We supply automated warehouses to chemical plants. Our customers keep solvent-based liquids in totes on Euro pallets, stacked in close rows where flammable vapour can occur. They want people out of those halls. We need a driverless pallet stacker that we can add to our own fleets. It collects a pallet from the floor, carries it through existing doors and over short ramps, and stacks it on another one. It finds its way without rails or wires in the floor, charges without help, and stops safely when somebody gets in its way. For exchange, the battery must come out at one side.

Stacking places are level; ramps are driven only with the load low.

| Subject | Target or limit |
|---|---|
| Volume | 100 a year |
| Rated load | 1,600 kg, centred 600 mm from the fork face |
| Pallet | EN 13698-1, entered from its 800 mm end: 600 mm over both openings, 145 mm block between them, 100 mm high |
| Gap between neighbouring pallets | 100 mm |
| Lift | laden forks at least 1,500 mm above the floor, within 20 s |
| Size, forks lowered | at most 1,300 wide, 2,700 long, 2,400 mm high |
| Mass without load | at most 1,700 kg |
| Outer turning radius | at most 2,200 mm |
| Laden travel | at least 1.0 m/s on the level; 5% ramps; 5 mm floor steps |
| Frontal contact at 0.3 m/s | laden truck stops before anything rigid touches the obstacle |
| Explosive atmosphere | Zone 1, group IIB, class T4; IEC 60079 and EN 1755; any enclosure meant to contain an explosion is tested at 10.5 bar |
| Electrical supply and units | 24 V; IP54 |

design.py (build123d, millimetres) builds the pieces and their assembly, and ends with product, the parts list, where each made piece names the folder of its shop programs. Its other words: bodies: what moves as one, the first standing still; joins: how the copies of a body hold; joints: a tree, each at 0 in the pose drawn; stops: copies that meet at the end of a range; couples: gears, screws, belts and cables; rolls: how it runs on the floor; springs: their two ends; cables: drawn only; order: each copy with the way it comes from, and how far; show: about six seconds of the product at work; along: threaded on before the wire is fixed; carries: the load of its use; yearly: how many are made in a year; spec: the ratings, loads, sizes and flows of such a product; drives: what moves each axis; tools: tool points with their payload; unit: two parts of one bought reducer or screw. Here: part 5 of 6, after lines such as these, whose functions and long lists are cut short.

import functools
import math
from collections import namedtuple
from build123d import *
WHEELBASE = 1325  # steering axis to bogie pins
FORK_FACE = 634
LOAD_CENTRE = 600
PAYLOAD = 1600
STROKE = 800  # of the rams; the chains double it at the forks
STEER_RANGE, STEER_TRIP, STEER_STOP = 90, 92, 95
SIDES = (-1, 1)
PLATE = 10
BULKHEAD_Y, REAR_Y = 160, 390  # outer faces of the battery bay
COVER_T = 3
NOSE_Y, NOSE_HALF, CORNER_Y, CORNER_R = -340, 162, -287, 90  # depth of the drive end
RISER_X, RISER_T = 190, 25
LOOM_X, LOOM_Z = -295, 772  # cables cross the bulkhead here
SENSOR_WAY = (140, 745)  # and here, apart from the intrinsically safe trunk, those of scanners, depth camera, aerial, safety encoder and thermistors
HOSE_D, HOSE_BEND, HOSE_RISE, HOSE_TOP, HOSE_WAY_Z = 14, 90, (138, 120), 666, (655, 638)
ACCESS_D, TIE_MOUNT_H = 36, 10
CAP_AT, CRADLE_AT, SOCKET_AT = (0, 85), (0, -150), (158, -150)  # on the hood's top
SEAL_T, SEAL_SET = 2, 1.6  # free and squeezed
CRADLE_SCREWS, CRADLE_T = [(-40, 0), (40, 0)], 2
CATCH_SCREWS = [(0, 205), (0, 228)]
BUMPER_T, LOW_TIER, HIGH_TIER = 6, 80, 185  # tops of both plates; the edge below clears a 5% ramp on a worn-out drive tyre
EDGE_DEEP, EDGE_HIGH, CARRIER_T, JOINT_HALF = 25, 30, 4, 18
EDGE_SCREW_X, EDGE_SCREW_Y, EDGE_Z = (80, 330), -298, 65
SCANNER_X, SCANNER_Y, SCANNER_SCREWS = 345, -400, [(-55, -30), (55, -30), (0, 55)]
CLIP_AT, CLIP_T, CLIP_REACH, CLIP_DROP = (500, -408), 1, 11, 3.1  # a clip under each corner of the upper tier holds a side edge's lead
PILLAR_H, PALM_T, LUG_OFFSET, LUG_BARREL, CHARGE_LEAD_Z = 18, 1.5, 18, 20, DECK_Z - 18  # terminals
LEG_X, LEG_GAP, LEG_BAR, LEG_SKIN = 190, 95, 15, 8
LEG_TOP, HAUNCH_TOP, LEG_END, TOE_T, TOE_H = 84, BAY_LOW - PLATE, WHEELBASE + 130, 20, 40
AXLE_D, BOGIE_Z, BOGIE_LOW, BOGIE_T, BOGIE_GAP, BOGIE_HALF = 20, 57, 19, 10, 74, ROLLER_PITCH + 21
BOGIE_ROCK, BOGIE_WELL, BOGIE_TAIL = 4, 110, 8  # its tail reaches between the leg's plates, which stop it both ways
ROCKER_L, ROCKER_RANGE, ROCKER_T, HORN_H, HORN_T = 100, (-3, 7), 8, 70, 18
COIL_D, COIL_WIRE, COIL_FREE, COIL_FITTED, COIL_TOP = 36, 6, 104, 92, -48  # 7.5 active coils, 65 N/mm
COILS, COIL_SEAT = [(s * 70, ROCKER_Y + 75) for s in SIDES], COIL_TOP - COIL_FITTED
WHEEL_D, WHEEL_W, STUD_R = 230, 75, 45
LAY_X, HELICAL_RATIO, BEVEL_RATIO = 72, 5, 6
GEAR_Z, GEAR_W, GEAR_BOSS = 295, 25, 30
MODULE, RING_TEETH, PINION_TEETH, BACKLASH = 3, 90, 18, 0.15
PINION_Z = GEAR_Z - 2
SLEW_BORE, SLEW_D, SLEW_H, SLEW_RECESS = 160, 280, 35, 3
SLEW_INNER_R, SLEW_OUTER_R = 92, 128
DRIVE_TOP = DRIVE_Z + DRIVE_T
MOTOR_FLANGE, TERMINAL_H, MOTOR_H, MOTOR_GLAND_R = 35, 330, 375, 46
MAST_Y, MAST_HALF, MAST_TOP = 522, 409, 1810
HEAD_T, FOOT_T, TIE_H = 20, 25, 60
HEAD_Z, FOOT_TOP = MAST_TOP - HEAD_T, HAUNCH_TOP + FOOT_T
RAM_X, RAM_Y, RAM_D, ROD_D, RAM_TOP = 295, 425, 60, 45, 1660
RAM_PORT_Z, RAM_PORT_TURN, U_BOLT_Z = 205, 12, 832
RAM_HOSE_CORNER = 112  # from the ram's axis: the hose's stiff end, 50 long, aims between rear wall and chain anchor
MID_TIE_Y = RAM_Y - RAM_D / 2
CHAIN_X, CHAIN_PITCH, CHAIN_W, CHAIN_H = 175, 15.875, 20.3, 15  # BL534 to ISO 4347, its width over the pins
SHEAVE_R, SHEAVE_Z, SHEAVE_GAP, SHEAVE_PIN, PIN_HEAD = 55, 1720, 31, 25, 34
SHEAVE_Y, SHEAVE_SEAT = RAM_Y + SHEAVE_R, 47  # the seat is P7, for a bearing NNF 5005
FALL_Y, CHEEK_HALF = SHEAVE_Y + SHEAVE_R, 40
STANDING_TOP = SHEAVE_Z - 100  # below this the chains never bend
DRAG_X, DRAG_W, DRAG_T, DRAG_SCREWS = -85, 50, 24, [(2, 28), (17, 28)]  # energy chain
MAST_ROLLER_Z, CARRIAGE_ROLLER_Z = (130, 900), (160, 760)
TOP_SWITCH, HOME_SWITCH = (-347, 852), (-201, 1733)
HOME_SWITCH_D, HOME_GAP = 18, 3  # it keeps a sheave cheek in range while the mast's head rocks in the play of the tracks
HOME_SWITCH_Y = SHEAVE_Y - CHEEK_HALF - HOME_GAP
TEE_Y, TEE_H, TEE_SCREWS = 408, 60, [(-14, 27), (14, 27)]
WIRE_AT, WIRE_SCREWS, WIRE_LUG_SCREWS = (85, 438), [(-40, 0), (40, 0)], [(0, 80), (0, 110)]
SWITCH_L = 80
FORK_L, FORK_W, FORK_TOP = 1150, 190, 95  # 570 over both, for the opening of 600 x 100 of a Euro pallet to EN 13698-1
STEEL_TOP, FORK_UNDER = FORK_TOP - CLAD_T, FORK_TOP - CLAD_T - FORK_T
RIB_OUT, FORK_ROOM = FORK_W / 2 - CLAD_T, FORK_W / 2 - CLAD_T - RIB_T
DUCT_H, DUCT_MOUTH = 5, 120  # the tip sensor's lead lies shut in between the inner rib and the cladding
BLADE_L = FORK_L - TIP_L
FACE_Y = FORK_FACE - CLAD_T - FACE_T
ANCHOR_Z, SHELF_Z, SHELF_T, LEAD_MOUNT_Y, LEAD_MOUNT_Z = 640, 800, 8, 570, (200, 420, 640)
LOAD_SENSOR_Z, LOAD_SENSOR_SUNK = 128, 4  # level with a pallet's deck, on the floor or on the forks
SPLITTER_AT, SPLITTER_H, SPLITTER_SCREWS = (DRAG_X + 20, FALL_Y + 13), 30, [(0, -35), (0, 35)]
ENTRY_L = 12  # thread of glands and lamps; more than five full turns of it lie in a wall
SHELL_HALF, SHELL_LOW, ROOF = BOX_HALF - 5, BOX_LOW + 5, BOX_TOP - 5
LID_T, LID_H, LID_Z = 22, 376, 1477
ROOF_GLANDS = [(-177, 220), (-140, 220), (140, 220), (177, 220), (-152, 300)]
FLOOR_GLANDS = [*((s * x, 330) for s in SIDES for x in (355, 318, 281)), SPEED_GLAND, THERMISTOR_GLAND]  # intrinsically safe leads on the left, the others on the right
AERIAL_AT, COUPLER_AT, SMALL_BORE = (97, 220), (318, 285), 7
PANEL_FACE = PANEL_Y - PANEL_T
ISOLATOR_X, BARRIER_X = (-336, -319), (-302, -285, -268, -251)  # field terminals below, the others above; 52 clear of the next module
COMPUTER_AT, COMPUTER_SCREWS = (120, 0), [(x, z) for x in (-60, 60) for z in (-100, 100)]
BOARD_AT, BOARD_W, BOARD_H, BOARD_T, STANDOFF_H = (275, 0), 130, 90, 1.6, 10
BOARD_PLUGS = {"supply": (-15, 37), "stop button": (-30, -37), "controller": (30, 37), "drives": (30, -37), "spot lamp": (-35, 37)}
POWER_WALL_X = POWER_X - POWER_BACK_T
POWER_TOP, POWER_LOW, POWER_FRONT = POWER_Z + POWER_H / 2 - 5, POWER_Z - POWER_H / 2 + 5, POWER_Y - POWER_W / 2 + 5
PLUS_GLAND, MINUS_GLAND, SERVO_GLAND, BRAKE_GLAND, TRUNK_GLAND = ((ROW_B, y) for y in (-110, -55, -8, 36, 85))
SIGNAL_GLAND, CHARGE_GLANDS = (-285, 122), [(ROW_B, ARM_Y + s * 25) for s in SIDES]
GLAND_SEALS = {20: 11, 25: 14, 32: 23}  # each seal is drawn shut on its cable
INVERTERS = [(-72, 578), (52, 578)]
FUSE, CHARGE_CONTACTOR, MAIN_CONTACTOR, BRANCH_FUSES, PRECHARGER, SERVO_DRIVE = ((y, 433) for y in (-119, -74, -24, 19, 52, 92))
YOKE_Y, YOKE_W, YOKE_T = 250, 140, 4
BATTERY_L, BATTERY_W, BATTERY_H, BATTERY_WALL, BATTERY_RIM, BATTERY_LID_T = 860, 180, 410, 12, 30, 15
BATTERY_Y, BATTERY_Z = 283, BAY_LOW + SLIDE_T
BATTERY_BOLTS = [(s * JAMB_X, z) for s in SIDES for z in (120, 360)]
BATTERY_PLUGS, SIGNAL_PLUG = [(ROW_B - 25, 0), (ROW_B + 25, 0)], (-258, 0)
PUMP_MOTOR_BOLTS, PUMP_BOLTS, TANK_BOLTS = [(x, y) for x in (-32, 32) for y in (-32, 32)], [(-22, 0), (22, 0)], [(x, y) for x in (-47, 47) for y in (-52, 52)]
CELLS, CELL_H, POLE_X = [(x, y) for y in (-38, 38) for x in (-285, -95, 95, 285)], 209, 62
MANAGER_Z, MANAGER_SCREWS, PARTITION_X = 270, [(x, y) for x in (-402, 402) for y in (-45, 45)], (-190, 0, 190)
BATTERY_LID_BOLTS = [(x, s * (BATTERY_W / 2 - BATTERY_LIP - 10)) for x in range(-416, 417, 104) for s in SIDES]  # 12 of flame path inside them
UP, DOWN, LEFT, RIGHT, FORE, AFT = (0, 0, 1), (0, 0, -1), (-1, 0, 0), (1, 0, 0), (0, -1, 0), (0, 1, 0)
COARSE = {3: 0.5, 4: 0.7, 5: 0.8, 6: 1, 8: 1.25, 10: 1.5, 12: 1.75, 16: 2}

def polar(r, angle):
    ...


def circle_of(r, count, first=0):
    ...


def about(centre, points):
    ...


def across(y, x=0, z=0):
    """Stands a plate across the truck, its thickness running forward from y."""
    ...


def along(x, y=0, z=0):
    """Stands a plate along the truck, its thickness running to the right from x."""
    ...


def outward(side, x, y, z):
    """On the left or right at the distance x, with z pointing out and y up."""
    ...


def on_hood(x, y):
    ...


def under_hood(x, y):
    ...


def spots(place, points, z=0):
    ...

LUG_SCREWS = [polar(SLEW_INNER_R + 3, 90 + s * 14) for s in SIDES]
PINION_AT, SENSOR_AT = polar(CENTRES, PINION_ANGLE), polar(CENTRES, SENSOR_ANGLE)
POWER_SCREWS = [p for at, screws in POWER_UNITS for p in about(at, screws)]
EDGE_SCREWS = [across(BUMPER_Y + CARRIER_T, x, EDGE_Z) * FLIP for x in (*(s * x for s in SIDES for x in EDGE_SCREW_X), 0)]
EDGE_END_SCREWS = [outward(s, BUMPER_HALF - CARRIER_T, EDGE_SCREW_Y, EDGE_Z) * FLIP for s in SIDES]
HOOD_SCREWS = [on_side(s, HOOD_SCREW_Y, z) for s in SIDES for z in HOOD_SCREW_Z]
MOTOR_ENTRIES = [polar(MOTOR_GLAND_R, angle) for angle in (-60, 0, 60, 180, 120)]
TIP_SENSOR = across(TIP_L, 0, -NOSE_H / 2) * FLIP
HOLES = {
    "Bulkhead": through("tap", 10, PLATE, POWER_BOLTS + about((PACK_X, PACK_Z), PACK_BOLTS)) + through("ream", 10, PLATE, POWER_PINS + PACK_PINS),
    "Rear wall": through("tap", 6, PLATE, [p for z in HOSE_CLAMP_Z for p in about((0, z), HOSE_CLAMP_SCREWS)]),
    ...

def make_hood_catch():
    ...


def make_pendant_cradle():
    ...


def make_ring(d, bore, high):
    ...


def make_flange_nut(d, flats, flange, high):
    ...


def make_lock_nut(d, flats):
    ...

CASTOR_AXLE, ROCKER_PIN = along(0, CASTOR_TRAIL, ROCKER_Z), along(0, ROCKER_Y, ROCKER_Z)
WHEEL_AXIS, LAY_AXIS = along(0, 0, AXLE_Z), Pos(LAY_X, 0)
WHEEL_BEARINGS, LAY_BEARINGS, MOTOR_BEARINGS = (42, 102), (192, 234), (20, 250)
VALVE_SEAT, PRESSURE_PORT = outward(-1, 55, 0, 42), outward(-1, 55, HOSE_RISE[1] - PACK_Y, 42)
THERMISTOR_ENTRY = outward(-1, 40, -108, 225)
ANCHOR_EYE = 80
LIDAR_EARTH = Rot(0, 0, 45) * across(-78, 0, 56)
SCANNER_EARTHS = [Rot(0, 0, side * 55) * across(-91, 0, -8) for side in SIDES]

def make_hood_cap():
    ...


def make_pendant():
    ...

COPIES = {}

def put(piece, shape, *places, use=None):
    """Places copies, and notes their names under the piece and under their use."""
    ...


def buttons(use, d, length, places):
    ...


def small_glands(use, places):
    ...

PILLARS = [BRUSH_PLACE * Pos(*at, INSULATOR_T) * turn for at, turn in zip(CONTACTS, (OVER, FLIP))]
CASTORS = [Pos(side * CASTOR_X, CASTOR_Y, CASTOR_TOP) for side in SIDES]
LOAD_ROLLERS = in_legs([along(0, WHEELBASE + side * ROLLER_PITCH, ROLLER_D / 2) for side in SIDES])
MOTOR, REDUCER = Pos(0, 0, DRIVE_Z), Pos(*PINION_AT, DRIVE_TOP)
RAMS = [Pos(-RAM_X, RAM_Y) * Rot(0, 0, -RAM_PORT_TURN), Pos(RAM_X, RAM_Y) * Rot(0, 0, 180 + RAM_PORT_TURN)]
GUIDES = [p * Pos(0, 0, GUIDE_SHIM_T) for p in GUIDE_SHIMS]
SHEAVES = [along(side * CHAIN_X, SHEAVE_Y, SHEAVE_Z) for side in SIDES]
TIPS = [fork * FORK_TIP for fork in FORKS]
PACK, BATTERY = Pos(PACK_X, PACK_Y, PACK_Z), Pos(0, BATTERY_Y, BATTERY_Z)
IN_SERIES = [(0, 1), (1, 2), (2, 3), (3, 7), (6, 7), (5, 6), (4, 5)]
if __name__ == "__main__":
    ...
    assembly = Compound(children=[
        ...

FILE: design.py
        *buttons("hood screws", 6, 12, [p * Pos(0, 0, 1) for p in HOOD_SCREWS]),  # Button screw M6x12
        *put("Hood catch", make_hood_catch(), across(NOSE_Y)),  # Hood catch
        *buttons("catch screws", 5, 10, spots(across(NOSE_Y), CATCH_SCREWS, COVER_T)),  # Button screw M5x10
        *put("Hood aerial", make_hood_cap(), on_hood(*CAP_AT)),  # Hood aerial
        *put("Sealing washer", make_ring(27, 20, SEAL_T), on_hood(*SOCKET_AT)),  # Sealing washer
        *small_glands("pendant gland", [on_hood(*SOCKET_AT) * Pos(0, 0, SEAL_SET)]),  # Small gland M20
        *put("Lock nut M20", make_lock_nut(20, 27), under_hood(*CAP_AT), under_hood(*SOCKET_AT)),  # Lock nut M20
        *put("Pendant cradle", make_pendant_cradle(), on_hood(*CRADLE_AT)),  # Pendant cradle
        *buttons("cradle screws", 4, 12, spots(on_hood(*CRADLE_AT), CRADLE_SCREWS, CRADLE_T)),  # Button screw M4x12
        *put("Cradle nut", make_flange_nut(4, 7, 10, 5.7), *spots(under_hood(*CRADLE_AT), CRADLE_SCREWS)),  # Cradle nut
        *put("Pendant", make_pendant(), on_hood(*CRADLE_AT) * Pos(0, 0, CRADLE_T)),  # Pendant
    ])


# ---------------------------------------------------------------- product

def n(*keys):
    """The names of the copies of these pieces or uses; the name of one copy stands for itself."""
    return [name for key in keys for name in COPIES.get(key, [key])]


def thread(d, place, z0, z1, male=False, pitch=None):
    ends = [[round(v, 3) for v in (place * Pos(0, 0, z)).position] for z in (z0, z1)]
    return {"male": male, "d": d, "pitch": pitch or COARSE.get(d, 1.5), "from": ends[0], "to": ends[1]}


def tapped(d, z0, z1, points=((0, 0),), at=Pos()):
    return [thread(d, place, z0, z1) for place in spots(at, points)]


def studs(d, z0, z1, points=((0, 0),), at=Pos(), pitch=None):
    return [thread(d, place, z0, z1, True, pitch) for place in spots(at, points)]


def made(material, finish, *names):
    return {name: {"folder": name.lower().replace(" ", "_"), "material": material, "finish": finish,
                   "threads": [thread(h.d, h.place, 0, -h.depth, pitch=h.pitch) for h in HOLES.get(name, ()) if h.kind in ("tap", "blind")]}
            for name in names}


def unit(sold_as, *parts):
    """A bought unit; each of its parts is (name, material, finish, grams, threads ...)."""
    return {name: {"bought": sold_as, "material": material, "finish": finish, "grams": grams, "threads": sum(threads, [])}
            for name, material, finish, grams, *threads in parts}


def standard(prefix, norm):
    return {name: {"bought": f"{norm} {name.split()[-1]}"} for name in COPIES if name.startswith(prefix + " M")}


def joined(how, first, second):
    """Joins each copy of the longer list to its share of the shorter."""
    a, b = n(*first.split(", ")), n(*second.split(", "))
    count = max(len(a), len(b))
    return [[a[k * len(a) // count], b[k * len(b) // count], how] for k in range(count)]


def welds(*pairs):
    return [join for first, second in pairs for join in joined("weld", first, second)]


def spins(name, on, place):
    """A free hinge about the z of a place; the body has the joint's name."""
    return {"name": name, "type": "hinge", "on": on, "moves": name, "at": list(place.position), "axis": list(place.z_axis.direction)}


def step(keys, way=UP, travel=100):
    return {"put": n(*keys.split(", ")), "from": list(way), "travel": travel}


def both_sides(key, travel=100, ways=(LEFT, RIGHT)):
    names = n(key)
    halves = names[:len(names) // 2], names[len(names) // 2:]
    return [{"put": half, "from": list(way), "travel": travel} for half, way in zip(halves, ways)]


def group(name, *steps):
    return {"group": name, "steps": [{"put": steps[0]["put"]}, *steps[1:]]}


def lead(d, *corners, finish="black rubber", body="frame", bend=3.3):
    """A cable along a line of corners, each bent to so many diameters; a corner may end in the name of another body."""
    points, bodies = [Vector(*tuple(c)[:3]) for c in corners], [(*c, body)[3] for c in corners]
    ways = [(b - a).normalized() for a, b in zip(points, points[1:])]
    path = [(bodies[0], points[0], ways[0])]
    for on, point, before, after in zip(bodies[1:], points[1:], ways, ways[1:]):
        back = bend * d * max(math.tan(math.radians(before.get_angle(after)) / 2), 0.3)
        path += [(on, point - before * back, before), (on, point + after * back, after)]
    path.append((bodies[-1], points[-1], ways[-1]))
    return {"d": d, "finish": finish, "through": [[on, [round(v, 2) for v in p], [round(v, 4) for v in way]] for on, p, way in path]}


def over_head(d, x, end_z, finish, *corners):
    """From the top of a standing run, which it reaches by any corners, over the inner mast's head and down to the carriage."""
    top = (x, RAM_Y, STANDING_TOP)
    start = lead(d, *corners, top)["through"] if corners else [["frame", top, UP]]
    bend = [["inner mast", [x, SHEAVE_Y - y, SHEAVE_Z + z], [0, z / SHEAVE_R, y / SHEAVE_R]] for y, z in (polar(SHEAVE_R, a) for a in range(0, 181, 45))]
    return {"d": d, "finish": finish, "through": [*start, *bend, ["carriage", [x, FALL_Y, end_z], DOWN]]}


def to_board(plug, y):
    """The last run of a cable, from y straight into a plug of the relay board."""
    x, z = about((BOARD_AT[0], LID_Z), [BOARD_PLUGS[plug]])[0]
    return (x, y, z), (x, PANEL_FACE - STANDOFF_H - BOARD_T, z)


def jumper(d, x0, x1, y, reach, finish="black rubber"):
    """A lead between two modules on the rail: over their upper terminals or, with a negative reach, under their lower ones."""
    z = MODULE_TOP if reach > 0 else MODULE_LOW
    return lead(d, (x0, y, z), (x0, y, z + reach), (x1, y, z + reach), (x1, y, z), finish=finish)


def link(d, colour, start, end, x):
    """A lead between two posts in the power box, which stands out to x."""
    return lead(d, start, (x, *start[1:]), (x, *end[1:]), end, finish=f"{colour} rubber")


def lane_x(lane):
    """Six cables lie side by side in the bulkhead's sensor slot."""
    return SENSOR_WAY[0] + 12 * (lane - 2.5)


def to_box(lane, entry):
    """Through the bulkhead's sensor slot, and across the battery bay to below an entry of the control box."""
    x, z = lane_x(lane), SENSOR_WAY[1]
    return (x, REAR_Y - 140 - 10 * lane, z), (*entry, z)


def to_module(entry, z, x):
    """From an entry in the control box's floor, over the stays at z, to the lower terminals of the module at x."""
    return (*entry, z), (x, entry[1], z), (x, 292, MODULE_LOW - 35), (x, 292, MODULE_LOW)


def terminal(at, high, y=0, z=0):
    """A post or plug of a unit on the power box's wall."""
    return POWER_WALL_X - high, at[0] + y, at[1] + z


def from_hood(x, y, z):
    return (on_hood(*CRADLE_AT) * Pos(x, y, z)).position


DARK, MAST_GREY, BLUE = "#3c4747 paint", "#434c4e paint", "#4a8fd0 plastic"
S235, S355 = "mild steel S235", "structural steel S355"
M20, M25, M32 = (studs(d, 0, -ENTRY_L) for d in GLAND_SEALS)
M22 = studs(22, 0, -22)
ANCHOR_THREAD = studs(16, 40, -FOOT_T - 25)
HANDS = ("left", "right")
RAIL_MODULES = "Encoder barrier, Safety barrier, Speed module, Safety controller, Converter, Insulation monitor, Radio, Network switch, Thermistor relay"
HOOD_UP = on_hood(0, 0).z_axis.direction
MODULE_LOW, MODULE_TOP, COMPUTER_LOW, COMPUTER_TOP = LID_Z - 52, LID_Z + 52, LID_Z - 92.5, LID_Z + 92.5
COMPUTER_X, ENTRY_X, SIDE_STOP_X = COMPUTER_AT[0], SHELL_HALF - ENTRY_L, SHELL_HALF - 55
CORE_D, MAINS_D, PUMP_LEAD_D = GLAND_SEALS.values()
DUCT_X, DUCT_Z, RIB_LEAD_X = LEG_X - RIB_OUT + 6, STEEL_TOP - DUCT_H / 2, LEG_X - RIB_OUT - TIE_MOUNT_H
DUCT_END = FORK_FACE + BLADE_L - DUCT_MOUTH
INVERTER_TOP = INVERTERS[0][1] + 60
FUSE_OUT, FUSE_IN = (terminal(FUSE, 40, 0, s * 22) for s in SIDES)
MAIN_IN, MAIN_OUT = (terminal(MAIN_CONTACTOR, 50, 0, s * 22) for s in SIDES)
DOCK_PLUS, CHARGE_PLUS, DOCK_MINUS, CHARGE_MINUS = (terminal(CHARGE_CONTACTOR, 50, y * 14, z * 22) for y in SIDES for z in SIDES)
CONTROL_IN, CONTROL_OUT, SERVO_OUT, SERVO_IN = (terminal(BRANCH_FUSES, 40, y * 8, z * 22) for y in SIDES for z in SIDES)
PUMP_PLUS, PUMP_MINUS, TRACTION_PLUS, TRACTION_MINUS = (terminal(at, 70, s * 20, -40) for at in INVERTERS for s in SIDES)
SERVO_MINUS, SERVO_PLUS = (terminal(SERVO_DRIVE, 84, s * 12) for s in SIDES)
PRECHARGE_OUT, PRECHARGE_IN = (terminal(PRECHARGER, 50, 0, s * 22) for s in SIDES)
LUG_MINUS, LUG_PLUS = ((p * Pos(LUG_OFFSET, 0, PILLAR_H + LUG_BARREL)).position for p in PILLARS)
TRUNK_END, RISER_LEAD_X = (*TRUNK_GLAND, POWER_TOP - ENTRY_L), RISER_X - RISER_T / 2 - TIE_MOUNT_H
THERMISTOR_AT = (PACK * THERMISTOR_ENTRY * Pos(0, 0, -14)).position
CLIP_EYE = (CLIP_AT[1] + CLIP_REACH, HIGH_TIER - BUMPER_T - CLIP_DROP)

MADE = {
    **made(S235, DARK, "Bay floor", "Sill", "Drive riser", "Hood rail", "Charging arm", "Arm roof", "Battery cover", "Camera stand", "Bumper base",
           "Bumper top", "Bumper wing", "Left bumper wing", "Bumper web", "Edge carrier", "Edge tab", "Panel bar", "Sensor post", "Post cap",
           "Lamp yoke", "Levelling plate", "Fork rest", "Battery guide", "Rear battery guide"),
    **made(S355, DARK, "Bulkhead", "Rear wall", "Jamb", "Flank", "Mast cheek", "Skirt", "Deck", "Leg bar", "Leg plate", "Leg toe", "Drive plate",
           "Box back", "Box rib", "Box stay", "Box shell", "Box floor", "Box frame", "Box lid",
           "Power wall", "Power shell", "Power floor", "Power foot", "Power frame", "Power lid"),
    **made(S355, MAST_GREY, "Outer upright", "Mast foot", "Tie block", "Middle tie", "Top tie", "Box bracket", "Inner upright",
           "Low tie", "Head web", "Mast head", "Sheave cheek", "Carriage plate", "Fork rib", "Inner fork rib", "Fork", "Heel tie",
           "Anchor block", "Carriage shelf", "Carriage stub"),
    **made(S355, "zinc steel", "Bogie plate", "Steering lug"),
    **made(S235, "zinc steel", "Castor shim", "Mast shim", "Mounting panel", "Window frame", "Wire lug"),
    **made("steel C45", "blackened steel", "Stop post", "Roller axle", "Bogie pin"),
    **made("alloy steel 42CrMo4", "blackened steel", "Ring gear", "Steering pinion", "Sheave", "Sheave pin", "Pulley pin"),  # bar bought quenched and tempered
    **made("stainless steel 304", "stainless steel", "Fork cladding", "Fork nose", "Nose cap", "Hood catch", "Rating plate", "Legend plate",
           "Screen tag", "Levelling spacer", "Carriage cladding", "Rib shoe"),
    **made("stainless steel 430", "stainless steel", "Pendant cradle"),
    **made("acetal (POM)", "black plastic", "Cable pulley", "Sensor pinion", "Charging insulator"),
    **made("copper", "copper", "Charging contact"),
    **made("PTFE", "black plastic", "Battery slide"),  # a carbon-filled, antistatic grade
    **made("foam", "black rubber", "Window gasket"),
    **made("acrylic", "#6cc4d0 plastic", "Number disc"),
    **made("PC-ABS", "#e6e9ea plastic", "Hood"),  # an antistatic grade
    **made("FR4", "green plastic", "Relay board"),
}

product = {
    "name": "Driverless explosion-protected pallet stacker, 1,600 kg",
    "yearly": 100,
    "pieces": {
        **MADE,
        **standard("Screw", "ISO4762"), **standard("Button screw", "ISO7380"), **standard("Sunk screw", "ISO10642"),
        **standard("Bolt", "ISO4017"), **standard("Set screw", "ISO4026"), **standard("Nut", "ISO4032"), **standard("Stud", "ROD"),
        **{name: {"bought": name.replace("Dowel", "ISO2338"), "finish": "blackened steel"} for name in COPIES if name.startswith("Dowel")},
        **unit("hardened dowel pin 12 m6 x 30, steel, ISO 8734", ("Dowel 12x30", "hardened steel, 60 HRC", "blackened steel", 26)),
        "Screw M8x35": {"bought": "ISO4762 M8x35", "finish": "zinc steel"},
        "Earth screw": {"bought": "ISO4762 M6x8", "finish": "zinc steel"},
        "Screw M8x16": {"bought": "ISO4762 M8x16", "finish": "zinc steel"},
        "Clip screw": {"bought": "ISO4762 M5x8", "finish": "zinc steel"},
        **unit("weld stud M6 x 12, ISO 13918 PT, steel 4.8, copper plated", ("Weld stud", S235, "copper plated steel", 2.3, studs(6, 2, 12))),
        **unit("serrated flange nut M6", ("Yoke nut", "steel", "zinc steel", 3.2, tapped(6, 0, 6))),
        **unit("stainless P-clip for cable of 4", ("Lead clip", "stainless steel", "stainless steel", 3)),
        **unit("nylon-insert flange nut M4", ("Cradle nut", "steel", "zinc steel", 1.5, tapped(4, 0, 5.7))),
        **unit("oval rubber grommet for a slot of 90 by 28 in 10 mm plate", ("Oval grommet", "rubber NBR", "black rubber", 11)),
        **unit("oval rubber grommet for a slot of 180 by 50 in 10 mm plate", ("Loom grommet", "rubber NBR", "black rubber", 21)),
        **unit("bonded cable tie mount with its tie", ("Tie mount", "PA6", "black plastic", 2)),
        **unit("brass coupling nut M6 x 18, DIN 6334", ("Terminal pillar", "brass", "brass", 10, tapped(6, 0, PILLAR_H))),
        **unit("right-angle copper cable lug 35 mm2, hole 6.4", ("Cable lug", "copper", "zinc steel", 20)),
        **unit("flameproof single-pole connector 250 A, keyed, M25 x 1.5", ("Battery connector", "brass", "brass", 300, M25)),
        **unit("flameproof six-pole connector, keyed, M20 x 1.5", ("Signal connector", "brass", "brass", 230, M20)),
        **unit("flange nut M12, class 10", ("Wheel nut", "steel", "zinc steel", 20, tapped(12, 0, 12))),
        **unit("rubber grommet 15 x 20 x 3", ("Grommet", "rubber NBR", "black rubber", 2)),
        **unit("rubber grommet 8 x 14 x 3", ("Small grommet", "rubber NBR", "black rubber", 1.4)),
        **unit("flanged steel sleeve 6.4 x 9 x 3", ("Hood sleeve", "steel", "zinc steel", 2.1)),
        **unit("rubber sealing washer 20 x 27 x 2", ("Sealing washer", "rubber NBR", "black rubber", 0.7)),
        **unit("lock nut M20 x 1.5", ("Lock nut M20", "brass", "brass", 11, tapped(20, 0, 4))),
        **unit("lock nut M18 x 1", ("Lock nut M18", "stainless steel", "stainless steel", 8, [thread(HOME_SWITCH_D, Pos(), 0, 4, pitch=1)])),
        **unit("lock nut M12 x 1", ("Lock nut M12", "stainless steel", "stainless steel", 4, [thread(12, Pos(), 0, 4, pitch=1)])),
        **unit("large washer 6.4 x 30 x 2", ("Pinion washer", "steel", "zinc steel", 11)),
        **unit("large washer 4.3 x 16 x 2", ("Sensor washer", "steel", "zinc steel", 3)),
        **unit("U bolt M8 for 60 mm tube", ("U bolt", "steel", "blackened steel", 83, studs(8, 27, 52, [(s * (RAM_D / 2 + 4), 0) for s in SIDES], across(0)))),
        **unit("flameproof brass cable gland M20 x 1.5, for cable of 9 to 13", ("Gland M20", "brass", "brass", 140, M20)),
        **unit("flameproof brass cable gland M20 x 1.5 with reducing seal, for cable of 5 to 8", ("Small gland M20", "brass", "brass", 150, M20)),
        **unit("flameproof brass cable gland M25 x 1.5, for cable of 11 to 16", ("Gland M25", "brass", "brass", 195, M25)),
        **unit("flameproof brass cable gland M32 x 1.5, for cable of 19 to 26", ("Gland M32", "brass", "brass", 220, M32)),
        **unit("flameproof cable gland M20 x 1.5 with black shroud, for cable of 5 to 8", ("Black gland M20", "brass", "black plastic", 130, M20)),
        **unit("flameproof swivel elbow cable gland M25 x 1.5, for cable of 11 to 16", ("Elbow gland", "brass", "dark grey paint", 240, M25)),
        **unit("flameproof aerial coupler M20 x 1.5 with an intrinsically safe output", ("Aerial coupler", "stainless steel", "blackened steel", 120, M20)),
        **unit("wrapped composite bush 20 x 23 x 10", ("Bogie bush", "mild steel strip with sintered bronze and PTFE lining", "tin-plated steel", 7.6)),
        **unit("slotted spring pin ISO 8752 5 x 40, heavy duty, 17.54 kN", ("Spring pin", "spring steel", "blackened steel", 3.687)),
        **unit("load roller 80 x 70, conductive polyurethane, on two sealed ball bearings 6204, 700 kg",
               ("Load roller", "polyurethane on steel", "#b5651d plastic", 1250), ("Roller bearings", "bearing steel", "ground steel", 330)),
        **unit("sprung swivel castor 125 x 75, conductive polyurethane, 800 kg rolling, 2000 kg standing, travel 17 mm, "
               f"on two compression springs {COIL_WIRE} x {COIL_D} x {COIL_FREE}, 65 N/mm",
               ("Castor plate", "steel", "zinc steel", 2850), ("Castor fork", "steel", "zinc steel", 4500),
               ("Castor rocker", "steel", "zinc steel", 2450), ("Castor spring", "spring steel", "blue paint", 200),
               ("Castor wheel", "polyurethane on iron", "#b5651d plastic", 3300)),
        **unit("drive wheel 230 x 75, conductive polyurethane on iron, 5 holes on 90, 1500 kg", ("Drive wheel", "cast iron", "#b5651d plastic", 7500)),
        **unit("vertical helical and spiral bevel gearbox 30:1, 400 N m, oil bath",
               ("Gearbox case", "cast iron", "grey paint", 22000, tapped(10, GEAR_Z, GEAR_Z - 19, circle_of(SLEW_INNER_R, 6, 30))),
               ("Input pinion", "hardened steel", "ground steel", 380), ("Lay shaft", "hardened steel", "ground steel", 2250),
               ("Lay shaft bearing", "bearing steel", "ground steel", 85),
               ("Wheel shaft", "hardened steel", "ground steel", 4000, studs(12, 0, -16, circle_of(STUD_R, 5))),
               ("Wheel shaft bearing", "bearing steel", "ground steel", 225), ("Wheel shaft seal", "rubber NBR", "black rubber", 14)),
        **unit("flameproof induction motor 24 V 1.5 kW 3000 rpm with 16 N m spring brake, encoder, separate sin/cos safety encoder (PL d) and thermistor",
               ("Traction motor housing", "cast iron", "grey paint", 17000, tapped(8, MOTOR_FLANGE, MOTOR_FLANGE - 15, LUG_SCREWS)),
               ("Traction stator", "electrical steel and copper", "copper", 11500), ("Traction rotor", "steel", "ground steel", 6000),
               ("Rotor bearing", "bearing steel", "ground steel", 130), ("Brake disc", "steel with linings", "blackened steel", 255),
               ("Brake magnet", "steel", "zinc steel", 2350), ("Traction encoder", "aluminium", "black paint", 100),
               ("Safety encoder", "aluminium", "yellow paint", 160), ("Motor terminals", "bakelite", "brown plastic", 75),
               ("Traction motor cap", "cast iron", "grey paint", 4000, tapped(20, MOTOR_H, MOTOR_H - 12, MOTOR_ENTRIES))),
        **unit("sealed four-point slewing bearing 160 x 280 x 38, static 170 kN",
               ("Slewing inner ring", "bearing steel", "ground steel", 4600, tapped(8, SLEW_H, SLEW_H - 20, circle_of(SLEW_INNER_R, 6))),
               ("Slewing outer ring", "bearing steel", "ground steel", 6200, tapped(10, SLEW_H + SLEW_RECESS, SLEW_RECESS, circle_of(SLEW_OUTER_R, 8, 22.5)))),
        **unit("flameproof servo motor 24 V 400 W 3000 rpm with absolute encoder and planetary reducer 40:1",
               ("Steering reducer", "steel", "blackened steel", 3600), ("Steering motor", "aluminium", "black paint", 5500, tapped(20, 300, 286)),
               ("Steering shaft", "hardened steel", "ground steel", 1200, tapped(6, PINION_Z - DRIVE_TOP + 1, PINION_Z - DRIVE_TOP + 19))),
        **unit("intrinsically safe multiturn absolute encoder 58 mm, keyed shaft",
               ("Angle encoder", "aluminium", "aluminium", 400),
               ("Encoder shaft", "stainless steel", "stainless steel", 160, tapped(4, GEAR_Z + 3 - DRIVE_TOP, GEAR_Z + 16 - DRIVE_TOP))),
        **unit("NAMUR proximity sensor M12 x 1 x 80, range 4", ("Proximity switch", "stainless steel", "stainless steel", 40, studs(12, 0, -SWITCH_L, pitch=1))),
        **unit("NAMUR proximity sensor M18 x 1 x 80, flush, range 8",
               ("Home switch", "stainless steel", "stainless steel", 85, studs(HOME_SWITCH_D, 0, -SWITCH_L, pitch=1))),
        **unit("NAMUR diffuse photoelectric sensor M12 x 1 x 80, range 300",
               ("Fork tip sensor", "stainless steel", "stainless steel", 40, studs(12, 0, -SWITCH_L, pitch=1))),
        **unit("NAMUR photoelectric sensor M12 x 1 x 80 with background suppression, range 50",
               ("Load sensor", "stainless steel", "stainless steel", 40, studs(12, 0, -SWITCH_L, pitch=1))),
        # The pins are welded in with the rollers off. Those of the mast fill their holes in the web: they are plug-welded, and ground flush with the track
        **unit("combined mast roller bearing 4.056, 77.7 x 48, with weld-on pin 40 x 11.5, static 56 kN",
               ("Mast guide pin", S355, "ground steel", 345), ("Carriage guide pin", S355, "ground steel", 350),
               ("Guide hub", "bearing steel", "ground steel", 330), ("Guide roller", "bearing steel", "ground steel", 340)),
        **unit("shim ring 40 x 50 x 1, steel, DIN 988", ("Guide shim", "steel strip, cold rolled", "steel", 5.5)),
        **unit("sealed cylindrical roller bearing NNF 5005, 25 x 47 x 30, static 54 kN",
               ("Sheave bearing outer ring", "bearing steel", "ground steel", 110), ("Sheave bearing inner ring", "bearing steel", "ground steel", 130)),
        **unit("single-acting hydraulic cylinder, ram 45 x 800, 180 bar, with burst valve",
               ("Ram barrel", "steel", "#343c3e paint", 13500, studs(16, HAUNCH_TOP + 5, HAUNCH_TOP - 20)),
               ("Ram rod", "steel, hard chromed", "chrome", 12500, tapped(16, HEAD_Z, HEAD_Z - 28))),
        **unit("hydraulic tee block G3/8", ("Hose tee", "steel", "zinc steel", 500)),
        **unit("half of a hose clamp DIN 3015-1 for 14 mm, aluminium", ("Hose clamp", "aluminium", "aluminium", 62)),
        **unit("flameproof hydraulic power pack 24 V 3 kW with a PTC thermistor in each phase, gear pump 4 mL, check, 130 bar relief and proportional lowering valves, 8 L tank",
               ("Pack manifold", "aluminium", "aluminium", 4200, tapped(8, 85, 67, PUMP_MOTOR_BOLTS), tapped(8, 0, 18, PUMP_BOLTS),
                tapped(6, 0, 14, TANK_BOLTS), tapped(20, 0, -22, at=VALVE_SEAT)),
               ("Pump motor", "cast iron", "grey paint", 36000, tapped(32, 270, 256, [(0, -108)]), tapped(20, 0, -14, at=THERMISTOR_ENTRY),
                studs(8, 85, 70, PUMP_MOTOR_BOLTS)),
               ("Gear pump", "aluminium", "aluminium", 1900, studs(8, 0, 15, PUMP_BOLTS)),
               ("Oil tank", "steel", "white paint", 5500, studs(6, 0, 11, TANK_BOLTS)), ("Lowering valve", "steel", "black paint", 800, studs(20, 0, -18))),
        **unit("leaf chain BL534, 15.875 pitch, 49 kN, with M16 anchor", ("Leaf chain", "steel", "blackened steel", 4000, ANCHOR_THREAD)),
        **unit("anchor bolt M16 for leaf chain BL534", ("Chain anchor", "steel", "blackened steel", 320, ANCHOR_THREAD)),
        **unit("antistatic energy chain 50 x 24, radius 55, with fixed end bracket",
               ("Energy chain", "PA6", "black plastic", 1100, tapped(6, 0, -18, [(-15, 0), (15, 0)], across(MID_TIE_Y - RAM_Y)))),
        **unit("moving end bracket for energy chain 50 x 24", ("Energy chain bracket", "PA6", "black plastic", 25)),
        **unit("intrinsically safe draw-wire encoder, 2 m, with 0.5 m wire extension", ("Height encoder", "aluminium", "aluminium", 450)),
        **unit("flameproof LiFePO4 battery 25.6 V 300 Ah with protection board (BMS), thermistors, 300 A fuse and isolating contactor",
               ("Battery case", "steel", "grey paint", 103000, tapped(10, 0, 20, BATTERY_BOLTS, across(REAR_Y - PLATE - BATTERY_Y)),
                tapped(6, 0, -12, MANAGER_SCREWS, Pos(0, 0, MANAGER_Z)), tapped(8, 0, -14, BATTERY_LID_BOLTS, Pos(0, 0, BATTERY_H - BATTERY_LID_T))),
               ("Battery lid", "steel", "grey paint", 18000, tapped(25, 0, -BATTERY_LID_T, BATTERY_PLUGS), tapped(20, 0, -BATTERY_LID_T, [SIGNAL_PLUG]),
                studs(8, -BATTERY_LID_T, -BATTERY_LID_T - 10, BATTERY_LID_BOLTS)),
               ("Battery cell", "aluminium", "blue plastic", 5500), ("Cell link", "aluminium", "aluminium", 24),
               ("Battery manager", "steel", "zinc steel", 5500, studs(6, 0, -10, MANAGER_SCREWS))),
        **unit("induction motor inverter 24 V 250 A with CAN, safe torque off and a clamped low-side coil output", ("Motor inverter", "aluminium", "black plastic", 1400)),
        **unit("servo drive 24 V 60 A peak with CAN and safe torque off", ("Servo drive", "aluminium", "black plastic", 450)),
        **unit("sealed contactor 250 A with mirror contact, coil 24 V", ("Contactor", "PA6", "grey plastic", 420)),
        **unit("precharge module 24 V: relay, 4.7 ohm pulse resistor, and a voltage comparator with an output for the contactor's coil",
               ("Precharger", "PA6", "grey plastic", 150)),
        **unit("sealed two-pole contactor 125 A with mirror contact, coil 24 V", ("Charging contactor", "PA6", "grey plastic", 450)),
        **unit("fuse 250 A 80 V in its holder", ("Main fuse", "PA6", "red plastic", 180)),
        **unit("fuses 60 A and 15 A, 58 V, in a two-way holder", ("Branch fuses", "PA6", "red plastic", 130)),
        **unit("fanless vehicle computer 24 V 40 W with CAN, Ethernet and inertial unit", ("Computer", "aluminium", "aluminium", 2400)),
        **unit("top hat rail 35 x 7.5 x 384", ("Equipment rail", "steel", "zinc steel", 130)),
        **unit("isolating intrinsic safety barrier 24 V, four switch channels, clips on a 35 mm rail", ("Safety barrier", "PA6", BLUE, 150)),
        **unit("isolating intrinsic safety barrier 24 V, supply and data of one sensor, clips on a 35 mm rail", ("Encoder barrier", "PA6", BLUE, 150)),
        **unit("buck-boost converter 24 V to 24 V 240 W with common minus, clips on a 35 mm rail", ("Converter", "PA6", "grey plastic", 500)),
        **unit("insulation monitor 24 V, clips on a 35 mm rail", ("Insulation monitor", "PA6", "grey plastic", 160)),
        **unit("two-channel safety controller 24 V, clips on a 35 mm rail", ("Safety controller", "PA6", "yellow plastic", 400)),
        **unit("safe speed and direction module 24 V of that controller, sin/cos input, PL d, clips on a 35 mm rail", ("Speed module", "PA6", "yellow plastic", 170)),
        **unit("two-channel safety tilt sensor 24 V, PL d", ("Tilt sensor", "aluminium", "yellow paint", 150)),
        **unit("PTC thermistor tripping relay 24 V, certified for explosion protection, clips on a 35 mm rail", ("Thermistor relay", "PA6", "grey plastic", 150)),
        **unit("Ethernet switch 24 V, eight ports, clips on a 35 mm rail", ("Network switch", "PA6", "black plastic", 380)),
        **unit("WLAN client 24 V, clips on a 35 mm rail", ("Radio", "PA6", "grey plastic", 300)),
        **unit("hexagon standoff M3 x 10, male and female", ("Standoff", "brass", "brass", 2, studs(3, 0, -6), tapped(3, STANDOFF_H, STANDOFF_H - 7))),
        **unit("toughened glass 260 x 180 x 15", ("Window glass", "glass", "clear", 1750)),
        **unit("epoxy cement for flameproof windows", ("Window cement", "resin", "grey plastic", 35)),
        **unit("open-frame display 10.4 inch 24 V 10 W", ("Display", "steel", "#cfe3dc paint", 1100)),
        **unit("flameproof pilot lamp M22 24 V, white", ("Power lamp", "stainless steel", "white plastic", 110, M22)),
        **unit("flameproof push button M22, red, 1 NC", ("Halt button", "stainless steel", "#c8283c plastic", 130, M22)),
        **unit("flameproof push button M22, green, 1 NO", ("Start button", "stainless steel", "#2f9a5c plastic", 130, M22)),
        **unit("flameproof selector switch M22, three positions: off, hand and automatic", ("Mode selector", "stainless steel", "black plastic", 130, M22)),
        **unit("flameproof emergency stop button M22, twist release, 2 NC", ("Emergency stop", "stainless steel", "#c8283c plastic", 160, M22)),
        **unit("flameproof signal lamp 24 V 3 W, green, M20 entry", ("Side lamp", "aluminium", DARK, 400, M20), ("Side lamp lens", "glass", "#6fc48a plastic", 110)),
        **unit("flameproof WLAN aerial M20", ("Aerial", "stainless steel", "stainless steel", 450, M20)),
        **unit("intrinsically safe dome aerial M20, with its own gasket", ("Hood aerial", "ASA", "#a9adad plastic", 160, M20)),
        **unit("flameproof navigation lidar 24 V 12 W", ("Lidar housing", "aluminium", DARK, 4500, tapped(6, 0, -10, at=LIDAR_EARTH)),
               ("Lidar glass", "glass", "clear", 520), ("Lidar head", "aluminium", "#3f9db5 plastic", 600)),
        **unit("flameproof obstacle camera 24 V 6 W on its foot", ("Floor camera", "aluminium", "#33393d paint", 4000)),
        **unit("flameproof depth camera 24 V 3 W with Ethernet", ("Depth camera", "aluminium", "#33393d paint", 900)),
        **unit("flameproof voice sounder 24 V 8 W", ("Sounder", "aluminium", "#4c5456 paint", 2800, *(tapped(8, 0, -14, at=outward(s, YOKE_W / 2, 0, 0)) for s in SIDES))),
        **unit("flameproof twin LED blue spot lamp 24 V 10 W",
               ("Spot lamp", "aluminium", "#bdb79c paint", 3000, *(tapped(8, 0, -14, at=outward(s, YOKE_W / 2, 0, 0)) for s in SIDES)),
               ("Spot lamp glass", "glass", "#12309a plastic", 350), ("Spot lamp lens", "glass", "#b4f0ff plastic", 35)),
        **unit("flameproof safety laser scanner 24 V 7 W",
               ("Safety scanner", "aluminium", "#2c3133 paint", 3500, tapped(6, 0, -12, SCANNER_SCREWS), *(tapped(6, 0, -10, at=p) for p in SCANNER_EARTHS))),
        **unit("curved safety contact edge 142 x 30 with a conductive skin, on an aluminium rail, switches at 8 mm, yields 99 mm",
               ("Safety edge", "aluminium", "black rubber", 1400,
                [thread(5, Pos(0, 0, -EDGE_Z) * p, -CARRIER_T, -CARRIER_T - 10) for p in EDGE_SCREWS[2:4] + EDGE_END_SCREWS[1:]])),
        **unit("safety contact edge 18 x 45 x 200 on an aluminium rail", ("Side edge", "aluminium", "black rubber", 200)),
        **unit("coupler for two safety edges with M12 plug", ("Edge joint", "PA6", "#7a3a30 plastic", 50, tapped(5, 0, 10)),
               ("Edge plug", "brass", "stainless steel", 45)),
        **unit("junction box for intrinsically safe circuits, 32 terminals, with cable entries and M12 sockets", ("Junction box", "PA6-GF30", BLUE, 800)),

        **unit("junction box for three M12 sensor plugs", ("Sensor splitter", "PA6-GF30", BLUE, 120)),
        **unit("intrinsically safe jog pendant with a 30 N magnet in its back", ("Pendant", "PA6", "#2a3438 plastic", 380)),
    },
    "bodies": {
        "frame": [],
        "steering": n("Gearbox case", "Lay shaft bearing", "Wheel shaft bearing", "Wheel shaft seal", "Ring gear", "Slewing inner ring", "gearbox bolts",
                      "Traction motor housing", "Traction stator", "Rotor bearing", "Brake magnet", "Traction encoder", "Traction motor cap",
                      "Safety encoder", "Motor terminals", "motor bolts", "motor glands", "encoder gland", "Steering lug", "lug screws"),
        "traction": n("Wheel shaft", "Drive wheel", "Wheel nut"),
        "lay shaft": n("Lay shaft"),
        "traction rotor": n("Traction rotor", "Input pinion", "Brake disc"),
        "steering pinion": n("Steering shaft", "Steering pinion", "Pinion washer", "pinion screw"),
        "sensor pinion": n("Encoder shaft", "Sensor pinion", "Sensor washer", "sensor pinion screw"),
        "inner mast": n("Inner upright", "Mast guide pin", "Low tie", "Head web", "Mast head", "Sheave cheek", "Sheave bearing inner ring", "Pulley pin",
                        "Sheave pin", "sheave locks", "Ram rod", "rod bolts") + n("Guide shim")[:4] + n("Guide hub")[:4],
        "carriage": n("Carriage plate", "Fork rib", "Inner fork rib", "Heel tie", "Fork", "Fork cladding", "Fork nose", "Nose cap", "Anchor block",
                      "Carriage shelf", "Carriage stub", "Chain anchor", "carriage lock nuts", "carriage nuts", "Energy chain bracket", "bracket screws",
                      "Fork tip sensor", "Load sensor", "tip sensor nuts", "load sensor nut", "rib mounts", "Sensor splitter", "splitter screws",
                      "Wire lug", "wire lug screws", "Carriage cladding", "Rib shoe", "Carriage guide pin") + n("Guide shim")[4:] + n("Guide hub")[4:],
        "cable pulley": n("Cable pulley"),
        **{f"{hand} sheave": [f"Sheave-{k}", f"Sheave bearing outer ring-{k}"] for k, hand in enumerate(HANDS, 1)},
        **{f"guide roller {k}": [f"Guide roller-{k}"] for k in range(1, 9)},
        **{f"{hand} castor": [f"Castor fork-{k}", f"Castor spring-{2 * k - 1}", f"Castor spring-{2 * k}"] for k, hand in enumerate(HANDS, 1)},
        **{f"{hand} castor rocker": [f"Castor rocker-{k}"] for k, hand in enumerate(HANDS, 1)},
        **{f"{hand} castor wheel": [f"Castor wheel-{k}"] for k, hand in enumerate(HANDS, 1)},
        **{f"{hand} bogie": [f"{piece}-{2 * k + i}" for piece in ("Bogie plate", "Bogie bush", "Roller axle", "Roller bearings") for i in (1, 2)]
           + n("axle locks")[4 * k:4 * k + 4] for k, hand in enumerate(HANDS)},
        **{f"load roller {k}": [f"Load roller-{k}"] for k in range(1, 5)},
    },
    "joins": [
        *welds(  # MAG fillets; TIG round stubs and guide pins, and with 309L on stainless; dressed flush under the flanks and behind the bumper's webs.
            ("Leg plate-1, Leg plate-3", "Leg bar"), ("Leg plate-2, Leg plate-4", "Leg bar"), ("Leg toe", "Leg bar"), ("Bulkhead", "Leg bar"),
            ("Rear wall", "Leg bar"), ("Bay floor", "Bulkhead, Rear wall, Leg bar"), ("Bulkhead", "Sill, Jamb-1, Jamb-3"),
            ("Rear wall", "Sill, Mast cheek, Jamb-2, Jamb-4"), ("Mast cheek", "Jamb-2, Jamb-4"),
            ("Bulkhead", "Deck, Skirt, Drive riser, Hood rail"), ("Deck", "Skirt, Drive riser"), ("Charging arm", "Skirt, Arm roof"),
            ("Mast foot", "Outer upright"), ("Tie block", "Outer upright"), ("Middle tie", "Tie block"), ("Top tie", "Outer upright"),
            ("Box bracket", "Outer upright"), ("Mast guide pin", "Inner upright"), ("Low tie", "Inner upright"), ("Head web", "Inner upright"),
            ("Mast head", "Inner upright, Head web, Sheave cheek"), ("Carriage plate", "Fork rib, Inner fork rib, Carriage shelf"),
            ("Fork", "Fork rib"), ("Fork", "Inner fork rib"), ("Heel tie", "Inner fork rib"), ("Fork cladding", "Fork rib"),
            ("Fork cladding", "Inner fork rib"), ("Nose cap", "Fork nose"), ("Nose cap", "Fork"), ("Fork nose", "Fork rib"), ("Fork nose", "Inner fork rib"),
            ("Anchor block", "Fork rib"), ("Anchor block", "Inner fork rib"), ("Carriage shelf", "Inner fork rib"), ("Carriage stub", "Fork rib"),
            ("Carriage guide pin", "Carriage stub"), ("Carriage cladding", "Carriage plate"), ("outer shoes", "Fork rib"), ("inner shoes", "Inner fork rib"),
            ("outer shoes", "Fork cladding"), ("inner shoes", "Fork cladding"), ("Battery guide", "Bulkhead"), ("Rear battery guide", "Rear wall"),
            ("Fork rest", "Leg plate-2, Leg plate-4"), ("Bumper base", "Edge carrier, Bumper wing, Left bumper wing, Bumper web"),
            ("Bumper top", "Bumper wing, Left bumper wing, Bumper web, Edge tab"), ("Box back", "Box rib, Box stay"), ("Box frame", "Box stay"),
            ("Power shell", "Power wall, Power foot, Power frame"), ("Power foot", "Power wall, Power frame"),
            ("Power floor", "Power shell, Power wall, Power foot, Power frame"),
            ("Box back", "Panel bar, Box shell, Box floor"), ("Box shell", "Box floor, Box frame, Sensor post, Weld stud"),
            ("Box floor", "Box frame"), ("Sensor post", "Post cap")),
        *([f"Cell link-{k}", f"Battery cell-{cell + 1}", "weld"] for k, cells in enumerate(IN_SERIES, 1) for cell in cells),
        *joined("glue", "Battery cell", "Battery case"),  # the battery's maker beds the cells in adhesive, and laser-welds their links
        *joined("press", "Sheave bearing outer ring", "Sheave"),  # the cheeks keep it from creeping off
        *joined("press", "Bogie bush", "Bogie plate"),
        *joined("press", "Spring pin", "Leg bar"),
        *joined("press", "flank dowels", "Jamb-2, Jamb-1, Jamb-3, Jamb-4"),
        *joined("press", "drive dowels", "Drive riser"),
        *joined("press", "bulkhead dowels", "Bulkhead"),
        *joined("press", "lid pins, power lid pins", "Box frame, Power frame"),
        *joined("glue", "rib mounts", "Inner fork rib"),
        *joined("glue", "riser mounts", "Drive riser"),
        *joined("glue", "wall mounts", "Rear wall"),
        *joined("snap", RAIL_MODULES, "Equipment rail"),
        *joined("glue", "Window cement, Number disc, Screen tag", "Box lid"),
        *joined("glue", "Window glass", "Window cement, Window gasket"),  # the gasket is self-adhesive
        *joined("glue", "Legend plate", "Box frame"),
        *joined("glue", "Rating plate", "Box lid, Sounder, Lidar housing, Floor camera, Safety scanner"),
        *joined("magnet", "Pendant", "Pendant cradle"),
    ],
    "joints": [
        {**spins("steering", "frame", MOTOR), "range": [-STEER_RANGE, STEER_RANGE]},  # switches and stop posts lie beyond it
        spins("traction", "steering", WHEEL_AXIS),
        spins("lay shaft", "steering", LAY_AXIS * Pos(0, 0, LAY_BEARINGS[1])),
        spins("traction rotor", "steering", MOTOR),
        spins("steering pinion", "frame", REDUCER),
        spins("sensor pinion", "frame", Pos(*SENSOR_AT, DRIVE_TOP)),
        {"name": "lift", "type": "slide", "on": "frame", "moves": "inner mast", "at": [0, MAST_Y, MAST_ROLLER_Z[1]], "axis": UP, "range": [0, STROKE]},
        {"name": "carriage", "type": "slide", "on": "inner mast", "moves": "carriage", "at": [0, MAST_Y, ANCHOR_Z], "axis": UP, "range": [0, STROKE]},
        *(spins(f"{hand} sheave", "inner mast", place) for hand, place in zip(HANDS, SHEAVES)),
        spins("cable pulley", "inner mast", along(DRAG_X, SHEAVE_Y, SHEAVE_Z)),
        *(spins(f"guide roller {k}", "inner mast" if k <= 4 else "carriage", place) for k, place in enumerate(GUIDES, 1)),
        *(spins(f"{hand} castor", "frame", place) for hand, place in zip(HANDS, CASTORS)),
        *({**spins(f"{hand} castor rocker", f"{hand} castor", place * ROCKER_PIN), "range": ROCKER_RANGE} for hand, place in zip(HANDS, CASTORS)),
        *(spins(f"{hand} castor wheel", f"{hand} castor rocker", place * CASTOR_AXLE) for hand, place in zip(HANDS, CASTORS)),
        # a bogie rocks to follow sills and dips in the floor
        *({**spins(f"{hand} bogie", "frame", along(side * LEG_X, WHEELBASE, BOGIE_Z)), "range": [-BOGIE_ROCK, BOGIE_ROCK]}
          for hand, side in zip(HANDS, SIDES)),
        *(spins(f"load roller {k + 1}", f"{HANDS[k // 2]} bogie", place) for k, place in enumerate(LOAD_ROLLERS)),
    ],
    "stops": [
        {"joint": "lift", "at": 0, "between": ["Ram rod-1", "Ram barrel-1"]},
        {"joint": "lift", "at": STROKE, "between": ["Ram rod-1", "Ram barrel-1"]},
        {"joint": "carriage", "at": 0, "between": ["Fork-1", "Fork rest-1"]},
        {"joint": "carriage", "at": STROKE, "between": ["Fork rib-1", "Head web-1"]},
        *({"joint": f"{hand} bogie", "at": way * BOGIE_ROCK, "between": [f"Bogie plate-{2 * k + 1}", f"Leg plate-{2 * k + plate}"]}
          for k, hand in enumerate(HANDS) for way, plate in ((1, 1), (-1, 2))),
        *({"joint": f"{hand} castor rocker", "at": end, "between": [f"Castor rocker-{k}", f"Castor fork-{k}"]}
          for k, hand in enumerate(HANDS, 1) for end in ROCKER_RANGE),
    ],
    "springs": [{"copy": f"Castor spring-{2 * k + i}", "from": [f"{hand} castor rocker", list(seat.position)],
                 "to": [f"{hand} castor", list((seat * Pos(0, 0, COIL_FITTED)).position)]}
                for k, hand in enumerate(HANDS) for i, seat in enumerate(spots(CASTORS[k], COILS, COIL_SEAT), 1)],
    "couples": [
        {"follows": "lay shaft", "drive": "traction", "ratio": BEVEL_RATIO, "between": ["Lay shaft-1", "Wheel shaft-1"], "unit": True},
        {"follows": "traction rotor", "drive": "lay shaft", "ratio": -HELICAL_RATIO, "between": ["Input pinion-1", "Lay shaft-1"], "unit": True},
        {"follows": "steering pinion", "drive": "steering", "ratio": -RING_TEETH / PINION_TEETH, "between": ["Steering pinion-1", "Ring gear-1"]},
        {"follows": "sensor pinion", "drive": "steering", "ratio": -RING_TEETH / PINION_TEETH, "between": ["Sensor pinion-1", "Ring gear-1"]},
        {"follows": "carriage", "drive": "lift", "ratio": 1, "cable": True},  # by the two leaf chains
    ],
    "rolls": {"along": FORE, "driven_by": "traction",
              "wheels": [["traction", "Drive wheel-1"], *([f"{hand} castor wheel", f"Castor wheel-{k}"] for k, hand in enumerate(HANDS, 1)),
                         *([f"load roller {k}", f"Load roller-{k}"] for k in range(1, 5))]},
    "drives": [
        {"joint": "traction", "by": ["Traction stator-1", "Traction rotor-1"], "rated": 130, "peak": 320, "speed": 600, "brake": True},
        # 1.27 N m x 40 x 5 x 0.8; turning the tyre on the spot needs 145
        {"joint": "steering", "by": ["Steering motor-1", "Steering shaft-1"], "rated": 200, "peak": 500, "speed": 60, "brake": False},
        # two rams of 45 mm at 120 bar, and at the relief valve's 130, which lifts 115% of the rated load at most;
        # there is no brake, but a check valve holds the load
        {"joint": "lift", "by": ["Ram barrel-1", "Ram rod-1"], "rated": 38000, "peak": 41000, "speed": 55, "brake": True},
    ],
    # It stands on the drive wheel and both bogies. Sideways a castor backs them, which goes solid after 2.4 degrees of lean and then bears the drive end's
    # 1,250 kg. Laden, it tips at 13 degrees with the forks at travelling height, but at 5.3 (a slope of 9%) at full lift: it stacks on level floors only
    "tools": [{"on": "Carriage plate-1", "at": [0, FORK_FACE + LOAD_CENTRE, FORK_TOP], "payload_kg": PAYLOAD}],
    "carries": [{"on": n("Fork cladding"), "newtons": round(PAYLOAD * 9.81)}],
    # Rails. They share the battery's minus and are isolated from the frame, which the insulation monitor watches:
    #   24 V power: battery with its own 300 A fuse, 250 A fuse, main contactor and both inverters, all in 50 mm2; through 60 A the servo drive.
    #   It lifts only at a stand or at creeping speed. It is charged with 100 A in 35 mm2 through the two-pole contactor, which the safety
    #   controller closes only at the dock, and whose mirror contact must show both charging contacts dead before the truck moves.
    #   24 V control, 10 A: through 15 A up the right trunk to the converter, which feeds computer, rail modules and relay board.
    #   The same fuse gives the drives' electronics their key feed, 1 A, and feeds the precharger.
    # Precharge: SAFE closes the precharger's relay, and the drives' 33 mF fill through 4.7 ohm, with 5.4 A at most. After 0.5 s, when less than 1 V
    #   is left across the main contactor, it passes SAFE on to the coil, and the contacts close on 100 A. If that takes over 2 s, it opens again.
    # The right trunk has 16 cores: supply (2, converter); CAN of drives and battery (2, computer);
    #   charging contactor's coil and mirror contact (3, safety controller); SAFE, its return, two of safe torque off and the main contactor's
    #   mirror contact (6, relay board); the battery's switch line, which the selector's off position opens (2); screen (1).
    # Every cable but the battery's, the charging plate's, the traction phases and the links has several cores, and is drawn as one
    # Traction motor, 80 A and 200 peak: inverter 2, three cores of 25 mm2. Its brake, 1.25 A, encoder and thermistor: the same inverter, 11 mm cable.
    #   Safety encoder: a screened 7 mm cable of its own to the speed module, which feeds it. From it alone the safety controller takes speed and
    #   direction, to choose the scanners' fields and to hold 1.2 m/s ahead and 0.3 forks first or with the mast up; too much speed or a broken signal drops SAFE.
    #   It also feeds and reads the tilt sensor: on a tilted floor it drops SAFE once the mast has left its home switch.
    #   The truck travels with the forks up by 40, where that switch still sees the mast.
    # Pump motor, 160 A for 15% of the time: inverter 1, 3 x 25 mm2. Lowering valve, 1.2 A: that inverter, 7 mm cable.
    #   Its thermistors: a 7 mm cable of their own to the thermistor relay. At 130 C in the winding, or if the lead breaks or shorts, the safety
    #   controller drops SAFE until it is reset, which keeps the case under the 135 C of class T4.
    # Steering servo, 21 A and 55 peak, with its encoder: servo drive, 11 mm hybrid cable.
    # Stop: each of two channels runs through all three stop buttons and an output of the safety controller to one relay and to the drives'
    #   safe torque off. Both relays in series give SAFE, which feeds the precharger and through it the main contactor, and is the inverters' coil supply. Brake and valve each lie
    #   between SAFE and their own inverter's output, which switches to minus only on a command: the brake lifts to travel, the valve opens to lower.
    # Intrinsically safe, on 15 of the barriers' 16 channels: 3 edges, 2 steering switches and 5 pendant keys (junction box, left trunk), 2 fork tip
    #   sensors and the load sensor (energy chain), and 2 mast switches. Angle encoder (left trunk) and height encoder have a barrier each.
    #   The left trunk carries nothing else: 24 cores of 0.34 mm2. All barriers report to the safety controller.
    # On cables and glands of their own: both scanners to the safety controller, depth and floor cameras to the network switch, lidar to the
    #   computer, hood aerial through its coupler to the radio. The switch joins computer, radio and safety controller.
    # Forks first, the truck creeps at 0.3 m/s and only into load stations, watched by the fork tip sensors.
    "cables": [
        *(over_head(CHAIN_H, side * CHAIN_X, ANCHOR_Z + FOOT_T + ANCHOR_EYE + 10, "blackened steel") for side in SIDES),  # lift chains
        *(over_head(16, DRAG_X + side * 17, SHELF_Z + SHELF_T + 30, "black plastic") for side in SIDES),  # the energy chain's moving run
        # fork sensors
        over_head(SMALL_BORE, DRAG_X, SHELF_Z, "black rubber", (*FLOOR_GLANDS[2], MODULE_LOW), (*FLOOR_GLANDS[2], 895), (DRAG_X, 330, 895), (DRAG_X, RAM_Y, 895)),
        *(lead(4, (SPLITTER_AT[0] + side * 14, FALL_Y, SHELF_Z - SPLITTER_H), (SPLITTER_AT[0] + side * 14, FALL_Y, 735), (side * RIB_LEAD_X, LEAD_MOUNT_Y, 680),
               (side * RIB_LEAD_X, LEAD_MOUNT_Y, DUCT_Z), (side * RIB_LEAD_X, FACE_Y - 18, DUCT_Z), (side * DUCT_X, FORK_FACE - 4, DUCT_Z),
               (side * DUCT_X, DUCT_END + 10, DUCT_Z), (side * DUCT_X, DUCT_END + 45, FORK_UNDER - 10),
               *((tip * TIP_SENSOR * Pos(0, 0, -SWITCH_L - back)).position for back in (50, 0)), finish=BLUE, body="carriage") for side, tip in zip(SIDES, TIPS)),
        lead(4, (SPLITTER_AT[0], FALL_Y + 25, SHELF_Z - SPLITTER_H), (SPLITTER_AT[0], FALL_Y + 25, 400), (0, 510, LOAD_SENSOR_Z),
             (0, FORK_FACE - LOAD_SENSOR_SUNK - SWITCH_L, LOAD_SENSOR_Z), finish=BLUE, body="carriage"),
        lead(1, (*WIRE_AT, FOOT_TOP + 85), (*WIRE_AT, SHELF_Z + SHELF_T, "carriage"), finish="stainless steel"),  # draw wire
        lead(SMALL_BORE, (WIRE_AT[0] + 30, 438, 225), (WIRE_AT[0] + 60, 438, 225), (WIRE_AT[0] + 30, 400, 400),
             (38, 400, 400), (15, 394.5, 400), (-15, 394.5, 400), (-38, 400, 400), (-225, 400, 400), (-225, 400, 900),
             (*FLOOR_GLANDS[1], 900), (*FLOOR_GLANDS[1], MODULE_LOW)),  # height encoder
        # mast switches
        lead(SMALL_BORE, (TOP_SWITCH[0], 380, TOP_SWITCH[1]), (*FLOOR_GLANDS[0], TOP_SWITCH[1]), (*FLOOR_GLANDS[0], 1240), (BARRIER_X[0], 312, 1330),
             (BARRIER_X[0], 312, MODULE_LOW)),
        lead(SMALL_BORE, *((HOME_SWITCH[0], y, HOME_SWITCH[1]) for y in (HOME_SWITCH_Y - SWITCH_L, ROOF_GLANDS[4][1])), (*ROOF_GLANDS[4], HOME_SWITCH[1]),
             (*ROOF_GLANDS[4], 1620), (-356, 303, 1620), (-356, 303, 1395), (BARRIER_X[1], 303, 1395), (BARRIER_X[1], 303, MODULE_LOW)),
        # hoses: antistatic, EN 857 1SC, bore 8, for 215 bar
        lead(HOSE_D, (PACK * PRESSURE_PORT * Pos(0, 0, 18)).position, (*HOSE_RISE, (PACK * PRESSURE_PORT).position.Z), (*HOSE_RISE, HOSE_TOP),
             (0, TEE_Y, HOSE_TOP), (0, TEE_Y, FOOT_TOP + TEE_H), bend=HOSE_BEND / HOSE_D),
        *(lead(HOSE_D, (side * 36, TEE_Y, RAM_PORT_Z), (ram * Pos(RAM_HOSE_CORNER, 0, RAM_PORT_Z)).position, (ram * Pos(48, 0, RAM_PORT_Z)).position)
          for side, ram in zip(SIDES, RAMS)),
        # both ends of the string of cells to the battery's own fuse and contactor; its plus to the main fuse, its minus to the inverters
        *(lead(MAINS_D, *((BATTERY * Pos(x - POLE_X, y, z)).position for z in (BATTERY_WALL + CELL_H, MANAGER_Z))) for x, y in CELLS[::4]),
        *(lead(MAINS_D, (x, BATTERY_Y, BATTERY_Z + MANAGER_Z + 80), (x, BATTERY_Y, LOOM_Z + 3), (x, gland[1] + 62, LOOM_Z + 3), (*gland, LOOM_Z + 3), (*gland, z), end)
          for (x, _), gland, z, end in zip(BATTERY_PLUGS, (PLUS_GLAND, MINUS_GLAND), (FUSE_IN[2], 583), (FUSE_IN, PUMP_MINUS))),
        lead(SMALL_BORE, (-100, BATTERY_Y, BATTERY_Z + MANAGER_Z + 16), (-215, BATTERY_Y, BATTERY_Z + MANAGER_Z + 16), (SIGNAL_PLUG[0], BATTERY_Y, 530),
             (SIGNAL_PLUG[0], BATTERY_Y, LOOM_Z + 15), (*SIGNAL_GLAND, LOOM_Z + 15), (*SIGNAL_GLAND, 662),
             terminal(INVERTERS[1], 110, 45, 5), terminal(INVERTERS[1], 62, 45, 5)),  # its switch line and CAN
